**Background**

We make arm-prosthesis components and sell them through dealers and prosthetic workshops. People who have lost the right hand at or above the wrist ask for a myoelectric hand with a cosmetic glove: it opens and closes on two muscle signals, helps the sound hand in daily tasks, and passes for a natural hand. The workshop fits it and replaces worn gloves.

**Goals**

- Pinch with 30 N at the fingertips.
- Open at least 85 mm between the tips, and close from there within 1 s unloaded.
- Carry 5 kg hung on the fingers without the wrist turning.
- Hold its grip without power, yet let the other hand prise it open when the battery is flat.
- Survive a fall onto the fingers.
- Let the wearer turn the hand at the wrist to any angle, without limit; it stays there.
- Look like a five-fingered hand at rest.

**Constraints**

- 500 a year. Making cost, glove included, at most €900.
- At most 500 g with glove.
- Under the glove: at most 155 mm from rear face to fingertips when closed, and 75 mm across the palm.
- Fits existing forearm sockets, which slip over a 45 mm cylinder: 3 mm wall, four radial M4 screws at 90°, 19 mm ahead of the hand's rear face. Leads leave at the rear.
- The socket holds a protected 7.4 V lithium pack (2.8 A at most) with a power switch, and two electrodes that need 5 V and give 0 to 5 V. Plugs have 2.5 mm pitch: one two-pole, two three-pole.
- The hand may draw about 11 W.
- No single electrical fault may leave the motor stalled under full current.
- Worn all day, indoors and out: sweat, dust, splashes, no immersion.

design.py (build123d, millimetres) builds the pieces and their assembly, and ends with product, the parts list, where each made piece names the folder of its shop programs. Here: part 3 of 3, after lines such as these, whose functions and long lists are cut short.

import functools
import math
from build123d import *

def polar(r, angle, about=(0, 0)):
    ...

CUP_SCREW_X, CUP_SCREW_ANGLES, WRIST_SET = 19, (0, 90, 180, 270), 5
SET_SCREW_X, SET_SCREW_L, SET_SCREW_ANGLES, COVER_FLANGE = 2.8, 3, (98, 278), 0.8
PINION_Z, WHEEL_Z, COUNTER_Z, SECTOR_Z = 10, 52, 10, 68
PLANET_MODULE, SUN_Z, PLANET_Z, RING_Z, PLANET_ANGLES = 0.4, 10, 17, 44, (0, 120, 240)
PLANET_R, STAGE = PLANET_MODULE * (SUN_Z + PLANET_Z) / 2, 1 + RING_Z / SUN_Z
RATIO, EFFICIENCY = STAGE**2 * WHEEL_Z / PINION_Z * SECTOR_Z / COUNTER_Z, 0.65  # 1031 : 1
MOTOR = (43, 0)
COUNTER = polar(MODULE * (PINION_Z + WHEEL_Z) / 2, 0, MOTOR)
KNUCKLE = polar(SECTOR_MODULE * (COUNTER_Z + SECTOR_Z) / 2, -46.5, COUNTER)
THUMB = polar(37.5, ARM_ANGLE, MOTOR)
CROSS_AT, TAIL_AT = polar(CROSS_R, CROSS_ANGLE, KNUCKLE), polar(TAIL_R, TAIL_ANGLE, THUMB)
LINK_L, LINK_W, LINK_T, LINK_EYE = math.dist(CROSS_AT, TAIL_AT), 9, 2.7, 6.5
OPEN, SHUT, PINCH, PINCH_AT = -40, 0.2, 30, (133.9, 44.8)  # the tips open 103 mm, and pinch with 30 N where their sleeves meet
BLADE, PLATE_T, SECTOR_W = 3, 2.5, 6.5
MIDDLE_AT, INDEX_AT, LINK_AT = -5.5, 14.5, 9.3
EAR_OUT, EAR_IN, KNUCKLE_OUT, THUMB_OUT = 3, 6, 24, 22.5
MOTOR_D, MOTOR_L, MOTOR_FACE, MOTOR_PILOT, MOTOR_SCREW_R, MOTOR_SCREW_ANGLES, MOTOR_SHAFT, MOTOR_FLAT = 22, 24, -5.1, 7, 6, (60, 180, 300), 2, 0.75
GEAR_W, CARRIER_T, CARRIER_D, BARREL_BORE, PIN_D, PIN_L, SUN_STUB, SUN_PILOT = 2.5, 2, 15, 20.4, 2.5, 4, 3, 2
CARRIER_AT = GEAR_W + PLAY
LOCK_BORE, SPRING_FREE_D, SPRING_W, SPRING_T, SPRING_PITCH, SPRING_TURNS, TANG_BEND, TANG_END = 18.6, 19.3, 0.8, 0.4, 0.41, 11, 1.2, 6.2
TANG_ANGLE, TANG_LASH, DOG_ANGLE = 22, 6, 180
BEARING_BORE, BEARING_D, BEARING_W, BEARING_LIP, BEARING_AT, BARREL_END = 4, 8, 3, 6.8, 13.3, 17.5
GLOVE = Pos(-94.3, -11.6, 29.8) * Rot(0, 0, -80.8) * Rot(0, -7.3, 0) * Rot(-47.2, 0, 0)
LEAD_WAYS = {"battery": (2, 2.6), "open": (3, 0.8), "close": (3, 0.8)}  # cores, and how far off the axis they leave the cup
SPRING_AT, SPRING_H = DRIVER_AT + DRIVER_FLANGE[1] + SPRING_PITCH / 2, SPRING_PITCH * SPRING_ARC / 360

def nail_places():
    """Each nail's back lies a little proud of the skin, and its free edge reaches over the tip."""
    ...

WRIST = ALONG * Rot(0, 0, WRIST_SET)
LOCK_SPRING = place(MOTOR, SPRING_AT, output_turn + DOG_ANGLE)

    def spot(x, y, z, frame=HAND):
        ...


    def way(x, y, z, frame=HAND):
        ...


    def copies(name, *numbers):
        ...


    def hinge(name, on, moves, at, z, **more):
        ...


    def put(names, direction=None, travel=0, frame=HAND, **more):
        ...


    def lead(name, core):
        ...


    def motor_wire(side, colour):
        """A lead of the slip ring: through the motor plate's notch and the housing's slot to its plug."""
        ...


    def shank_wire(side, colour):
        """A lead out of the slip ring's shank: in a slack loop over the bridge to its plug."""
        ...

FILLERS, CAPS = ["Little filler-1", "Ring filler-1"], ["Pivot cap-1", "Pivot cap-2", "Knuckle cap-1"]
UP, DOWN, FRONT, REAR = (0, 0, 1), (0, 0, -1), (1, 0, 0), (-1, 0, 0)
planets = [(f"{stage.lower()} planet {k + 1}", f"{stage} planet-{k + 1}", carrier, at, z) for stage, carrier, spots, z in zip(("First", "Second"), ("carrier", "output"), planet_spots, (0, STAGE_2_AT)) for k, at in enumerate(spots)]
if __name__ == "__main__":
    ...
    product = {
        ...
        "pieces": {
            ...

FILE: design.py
            "Electrode plug": {"bought": "3-pole keyed cable plug in a boot, 2.5 mm pitch, 3 A", "material": "PVC", "finish": "#f4f3ec plastic", "grams": 1.8},
        },
        "bodies": {
            "forearm": ["Wrist cup-1"],
            "frame": ["Base-1", "Thrust washer-1", "Wrist spring-1", "Ring nut-1", "Lock screw-1", "Slip ring rotor-1", *copies("Slip ring screw", 1, 2), "Motor plate-1", *copies("Lug screw", 1, 2), "Index plate-1",
                      *copies("Index screw", 1, 2), *copies("Shaft bush", 1, 2, 3), "Motor housing-1", *copies("Flange screw", 1, 2, 3, 4), "Motor stator-1", *copies("Motor screw", 1, 2, 3), "Motor cap-1",
                      "Terminal board-1", "Motor socket-1", "Gear barrel-1", "Clutch washer-1", "Clutch spring-1", "Clutch shim-1", *copies("Clutch screw", 1, 2, 3),
                      "Ring gear-1",  # it turns only while the clutch slips
                      "Bearing outer ring-1", "Finger shaft-1", *copies("Pivot spacer", 1, 2), "Thumb shaft-1", *CAPS, *copies("Cap insert", 1, 2, 3)],
            "fingers": [*copies("Finger", 1, 2), *copies("Finger sleeve", 1, 2), "Sector-1", "Pivot sleeve-1", "Cross pin-1", "Cross spacer-1", "Link washer-1", *copies("Spring washer", 1, 2), *copies("Dome nut", 1, 2)],
            "link": ["Link-1"],
            "glove": ["Glove-1", *copies("Finger nail", 1, 2, 3, 4), "Thumb nail-1", *FILLERS, *copies("Filler wire", 1, 2)],
            "thumb": ["Thumb-1", "Thumb sleeve-1", "Thumb hub-1", "Tail pin-1", "Tail washer-1", "Tail screw-1"],
            "countershaft": ["Countershaft-1", "Wheel-1"],
            "output": ["Output pinion-1", "Bearing inner ring-1", "Lock cam-1", "Lock spring-1", "Lock driver-1", *copies("Planet pin", 4, 5, 6)],
            "carrier": ["Carrier-1", *copies("Planet pin", 1, 2, 3), "Sun-1"],
            "rotor": ["Motor rotor-1", "Motor pinion-1"],
            **{name: [copy] for name, copy, *_ in planets},
        },
        "joins": [
            *([copy, "Wrist ring-1", "press"] for copy in copies("Friction bush", 1, 2)),
            *([copy, "Control board-1", "solder"] for copy in ("Battery socket-1", *copies("Electrode socket", 1, 2), "Motor socket-2")), ["Strain relief-1", "Rear cover-1", "snap"],
            ["Shaft bush-1", "Motor plate-1", "press"], *([copy, "Index plate-1", "press"] for copy in copies("Shaft bush", 2, 3)), ["Motor cap-1", "Motor housing-1", "snap"],
            ["Bearing outer ring-1", "Gear barrel-1", "press"], ["Bearing inner ring-1", "Output pinion-1", "press"], ["Clutch washer-1", "Motor housing-1", "glue"],
            ["Terminal board-1", "Motor stator-1", "solder"], ["Motor socket-1", "Terminal board-1", "solder"], *([copy, "Motor plate-1", "press"] for copy in ("Finger shaft-1", "Thumb shaft-1")),
            ["Motor pinion-1", "Motor rotor-1", "glue"], *([copy, "Carrier-1", "press"] for copy in ("Sun-1", *copies("Planet pin", 1, 2, 3))),
            *([copy, "Lock driver-1", "press"] for copy in copies("Planet pin", 4, 5, 6)), ["Thumb hub-1", "Thumb-1", "press"],
            *([copy, "Pivot sleeve-1", "press"] for copy in ("Sector-1", *copies("Finger", 1, 2))),
            *([f"Cap insert-{n}", cap, "press"] for n, cap in enumerate(CAPS, 1)),  # set with heat
            *([f"Finger sleeve-{n}", f"Finger-{n}", "press"] for n in (1, 2)), ["Thumb sleeve-1", "Thumb-1", "press"],
            *([copy, "Glove-1", "glue"] for copy in (*copies("Finger nail", 1, 2, 3, 4), "Thumb nail-1")),
            *([copy, "Glove-1", "press"] for copy in FILLERS), *([copy, wire, "overmould"] for copy, wire in zip(FILLERS, copies("Filler wire", 1, 2))),
        ],
        "joints": [
            {"name": "wrist", "type": "hinge", "on": "forearm", "moves": "frame", "at": spot(CUP_SCREW_X, 0, 0), "axis": way(1, 0, 0), "holds_by": ["Friction bush-2", "Thrust washer-1"]},
            hinge("grip", "frame", "fingers", KNUCKLE, EAR_IN, range=[OPEN, SHUT]),
            {"name": "glove", "type": "slide", "on": "forearm", "moves": "glove", "at": spot(0, 0, 0, GLOVE), "axis": [-1, 0, 0], "range": [0, 60], "loose": True},
            hinge("link", "fingers", "link", CROSS_AT, LINK_AT + LINK_T / 2),
            hinge("thumb", "frame", "thumb", THUMB, LINK_AT + LINK_T / 2),
            hinge("countershaft", "frame", "countershaft", COUNTER, EAR_IN),
            hinge("output", "frame", "output", MOTOR, BEARING_AT + BEARING_W / 2),
            hinge("carrier", "frame", "carrier", MOTOR, CARRIER_AT),
            hinge("rotor", "frame", "rotor", MOTOR, MOTOR_FACE),
            *(hinge(name, carrier, name, at, z + GEAR_W / 2) for name, _, carrier, at, z in planets),
        ],
        "stops": [{"joint": "grip", "at": OPEN, "between": ["Link-1", "Pivot sleeve-1"]}, {"joint": "grip", "at": SHUT, "between": ["Finger sleeve-2", "Thumb sleeve-1"]}],
        "springs": [{"copy": "Lock spring-1", "from": ["output", spot(*polar(TANG_END, TANG_ANGLE), 0, LOCK_SPRING)], "to": ["output", spot(*polar(TANG_END, -TANG_ANGLE), SPRING_H, LOCK_SPRING)]}],
        "loops": [{"between": ["link", "thumb"], "at": spot(*TAIL_AT, LINK_AT + LINK_T / 2), "axis": way(0, 0, 1)}],
        "couples": [
            {"follows": "countershaft", "drive": "grip", "ratio": -SECTOR_Z / COUNTER_Z, "between": ["Countershaft-1", "Sector-1"]},
            {"follows": "output", "drive": "countershaft", "ratio": -WHEEL_Z / PINION_Z, "between": ["Output pinion-1", "Wheel-1"]},
            *({"follows": name, "drive": carrier, "ratio": -RING_Z / PLANET_Z, "between": [copy, "Ring gear-1"], "planet": True} for name, copy, carrier, *_ in planets),
            {"follows": "carrier", "drive": "output", "ratio": STAGE, "between": ["Sun-1", "Second planet-1"], "planet": True},
            {"follows": "rotor", "drive": "carrier", "ratio": STAGE, "between": ["Motor pinion-1", "First planet-1"], "planet": True},
        ],
        # The motor runs free at 8000 rpm, a stroke in 0.9 s. Its rated 7 mN m pinch with 33 N; at the controller's limit of 1.5 A it gives 12.5 mN m. The back-lock holds the grip without current.
        "drives": [{"joint": "grip", "by": ["Motor stator-1", "Motor rotor-1"], "rated": round(0.007 * RATIO * EFFICIENCY, 1), "peak": round(0.0125 * RATIO * EFFICIENCY, 1), "speed": round(8000 * 6 / RATIO), "brake": True}],
        "tools": [{"on": "Finger sleeve-2", "at": spot(KNUCKLE[0] + 58, KNUCKLE[1] + 55, INDEX_AT + BLADE / 2), "payload_kg": 5}],

        # Supply: 7.4 V, 2.8 A at most, from the protected lithium pack in the forearm socket. The socket's power switch is the stop: it cuts the drive, the back-lock holds, and the fingers can be prised open on the clutch.
        #   7.4 V rail, 1.5 A at the limit and 2.4 A in a stall: battery plug -> two-core lead -> J1 -> fuse F1 -> H-bridge Q1 to Q4 -> keyed plug J4 -> two wires -> slip ring -> two wires
        #     -> keyed plug under the motor cap -> resettable fuse on the terminal board -> motor.
        #   The controller ends a stall: 0.3 s after the current reaches its limit it cuts the motor, until that signal has ended.
        #   The resettable fuse holds 1.1 A (0.9 warm) against the rated 0.8, passes the limit for many seconds, and trips on the stall current if the bridge or the controller fails, unless the battery is weak.
        #   The second cut-off, independent of both, that must end every stall is still missing here.
        #   5 V rail, 20 mA: regulator U2 -> controller U1 (ATtiny414, programmed through its UPDI pad), and through J2 and J3 and their three-core leads (5 V, signal, 0 V) to the opening and the closing electrode.
        #   When a signal ends, the controller turns both low sides on, which shorts the motor and stops the tips within 3 mm.
        #   The bridge's shunt R1 is the only sensor in the hand: it tells the controller of grip force and stall. There is no encoder, and the back-lock needs no current.
        "cables": [*(lead(name, k - (cores - 1) / 2) for name, (cores, _) in LEAD_WAYS.items() for k in range(cores)),
                   *(wire(side, colour) for wire in (shank_wire, motor_wire) for side, colour in ((-1, "#7a2a14 plastic"), (1, "#4a2a18 plastic")))],
        # The barrel, the caps' inserts and all screws go on with thread locker, which the joins leave out
        "order": [
            {"group": "terminal board", "steps": [put("Terminal board-1"), put("Motor socket-1", DOWN, 4)]},
            {"group": "motor", "steps": [put(["Motor stator-1", "Motor rotor-1"]), put("@terminal board", DOWN, 4), put("Motor housing-1", UP, 40), put(copies("Motor screw", 1, 2, 3), UP, 10),
                                         put("Clutch washer-1", UP, 5), put("Motor pinion-1", UP, 6)]},
            {"group": "output", "steps": [put("Output pinion-1"), put(["Bearing outer ring-1", "Bearing inner ring-1"], DOWN, 10)]},
            {"group": "carrier", "steps": [put("Carrier-1"), put(copies("Planet pin", 1, 2, 3), DOWN, 6), put("Sun-1", UP, 8)]},
            {"group": "driver", "steps": [put("Lock driver-1"), put(copies("Planet pin", 4, 5, 6), DOWN, 6), put("Lock spring-1", UP, 8)]},
            {"group": "lock", "steps": [put("Ring gear-1"), put("@driver", UP, 10), put("Lock cam-1", UP, 8)]},  # the driver is turned as it goes in, which winds the spring into its drum
            {"group": "drive", "steps": [
                put("Gear barrel-1"), put("@output", UP, 12), put("Clutch shim-1", DOWN, 20), put("Clutch spring-1", DOWN, 20), put("@lock", DOWN, 20), put(copies("Second planet", 1, 2, 3), DOWN, 15),
                put("@carrier", DOWN, 15), put(copies("First planet", 1, 2, 3), DOWN, 10), put("@motor", DOWN, 10), put(copies("Clutch screw", 1, 2, 3), UP, 4)]},
            {"group": "thumb", "steps": [put("Tail pin-1"), put("Link-1", UP, 12), put("Tail washer-1", UP, 10), put("Thumb-1", UP, 8), put("Tail screw-1", UP, 8), put("Thumb hub-1", DOWN, 15)]},
            {"group": "digits", "steps": [
                put("Pivot sleeve-1"), put("Sector-1", DOWN, 10), put("Finger-1", DOWN, 6), put("Cross pin-1", UP, 30), put("Spring washer-1", DOWN, 7), put("Dome nut-1", DOWN, 6), put("Cross spacer-1", UP, 25), put("@thumb", UP, 15),
                put("Link washer-1", UP, 12), put("Finger-2", UP, 10), put("Spring washer-2", UP, 7), put("Dome nut-2", UP, 6)]},
            {"group": "index plate", "steps": [put("Index plate-1"), put(copies("Shaft bush", 2, 3), DOWN, 8)]},
            {"group": "wrist ring", "steps": [put("Wrist ring-1"), put("Friction bush-1", FRONT, 6), put("Friction bush-2", REAR, 6)]},
            {"group": "board", "steps": [put("Control board-1"), put(["Battery socket-1", *copies("Electrode socket", 1, 2), "Motor socket-2"], REAR, 8)]},
            *({"group": f"cap {n}", "steps": [put(cap), put(f"Cap insert-{n}", side, 6)]} for n, (cap, side) in enumerate(zip(CAPS, (UP, DOWN, DOWN)), 1)),
            {"group": "chassis", "steps": [
                put("Motor plate-1"), put("Shaft bush-1", UP, 6), put("Finger shaft-1", DOWN, 45), put("Thumb shaft-1", DOWN, 45), put("@drive", DOWN, 40), put(copies("Flange screw", 1, 2, 3, 4), DOWN, 25),
                put("Countershaft-1", UP, 40), put("Pivot spacer-1", UP, 40), put("@digits", UP, 45), put("Pivot spacer-2", UP, 14), put("Wheel-1", UP, 16), put("@index plate", UP, 14),
                put("@cap 1", DOWN, 8), put("@cap 2", UP, 8), put("@cap 3", UP, 8)]},
            put("Base-1"), put("@wrist ring", REAR, 18), put("Thrust washer-1", REAR, 8), put("Wrist spring-1", REAR, 8), put("Ring nut-1", REAR, 8), put("Lock screw-1", (0, 1, 0), 16),
            put(["Slip ring stator-1", "Slip ring rotor-1"], REAR, 18), put(copies("Slip ring screw", 1, 2), FRONT, 20),
            put(copies("Board spacer", 1, 2, 3, 4), REAR, 10), put("@board", REAR, 8), put(copies("Board screw", 1, 2, 3, 4), REAR, 14),  # the shank's plug is passed through the D-hole first
            put("@chassis", FRONT, 25), put(copies("Index screw", 1, 2), UP, 8), put(copies("Lug screw", 1, 2), DOWN, 25),
            put("Motor cap-1", DOWN, 14),  # once the slip ring's leads are laid into the slot and plugged in
            put("Wrist cup-1", REAR, 30), *(put(f"Cup screw-{k + 1}", (*polar(1, a), 0), 8, WRIST) for k, a in enumerate(CUP_SCREW_ANGLES)),
            put("Rear cover-1", REAR, 8), *(put(f"Cover screw-{k + 1}", (*polar(1, a), 0), 5, WRIST) for k, a in enumerate(SET_SCREW_ANGLES)), put("Strain relief-1", REAR, 5),
            put("Thumb sleeve-1", (*polar(1, 20), 0), 60), put(copies("Finger sleeve", 1, 2), (*polar(1, 55), 0), 70),
            put(["Battery plug-1", *copies("Electrode plug", 1, 2)], UP, 20, Location()),
            *({"group": f"filler {n}", "steps": [put(f"Filler wire-{n}"), put(copy, FRONT, 60, GLOVE)]} for n, copy in enumerate(FILLERS, 1)),  # the foam is moulded round the wire
            {"group": "glove", "steps": [put("Glove-1"), *(put(copy, UP, 8, GLOVE * at) for copy, at in zip((*copies("Finger nail", 1, 2, 3, 4), "Thumb nail-1"), nail_places())),
                                         *(put(f"@filler {n}", REAR, 175, GLOVE) for n in (1, 2))]},
            put("@glove", REAR, 150, Location()),
        ],
        "show": [{"move": {"glove": 50, "wrist": 57}, "seconds": 0.9}, {"move": {"grip": -38}, "seconds": 1}, {"move": {"grip": SHUT}, "seconds": 1}, {"move": {"wrist": 200}, "seconds": 1},
                 {"move": {"grip": -30}, "seconds": 0.7}, {"move": {"grip": 0}, "seconds": 0.7}, {"move": {"wrist": 0}, "seconds": 1.1}],
        "stands": False, "mounted": ["Wrist cup-1"],  # in the forearm socket
        "carries": [{"on": copies("Finger", 1, 2), "newtons": 50, "way": way(1, 0, 0)}],  # a bag on the hooked fingers
        "spec": {"grams": 390, "volts": 7.4, "watts": 11,
                 "loads": [{"on": "Thumb sleeve-1", "newtons": PINCH, "way": way(0, 1, 0), "at": spot(*PINCH_AT, INDEX_AT + BLADE / 2)},
                           {"on": "Finger sleeve-2", "newtons": PINCH, "way": way(0, -1, 0), "at": spot(*PINCH_AT, INDEX_AT + BLADE / 2)}]},
    }
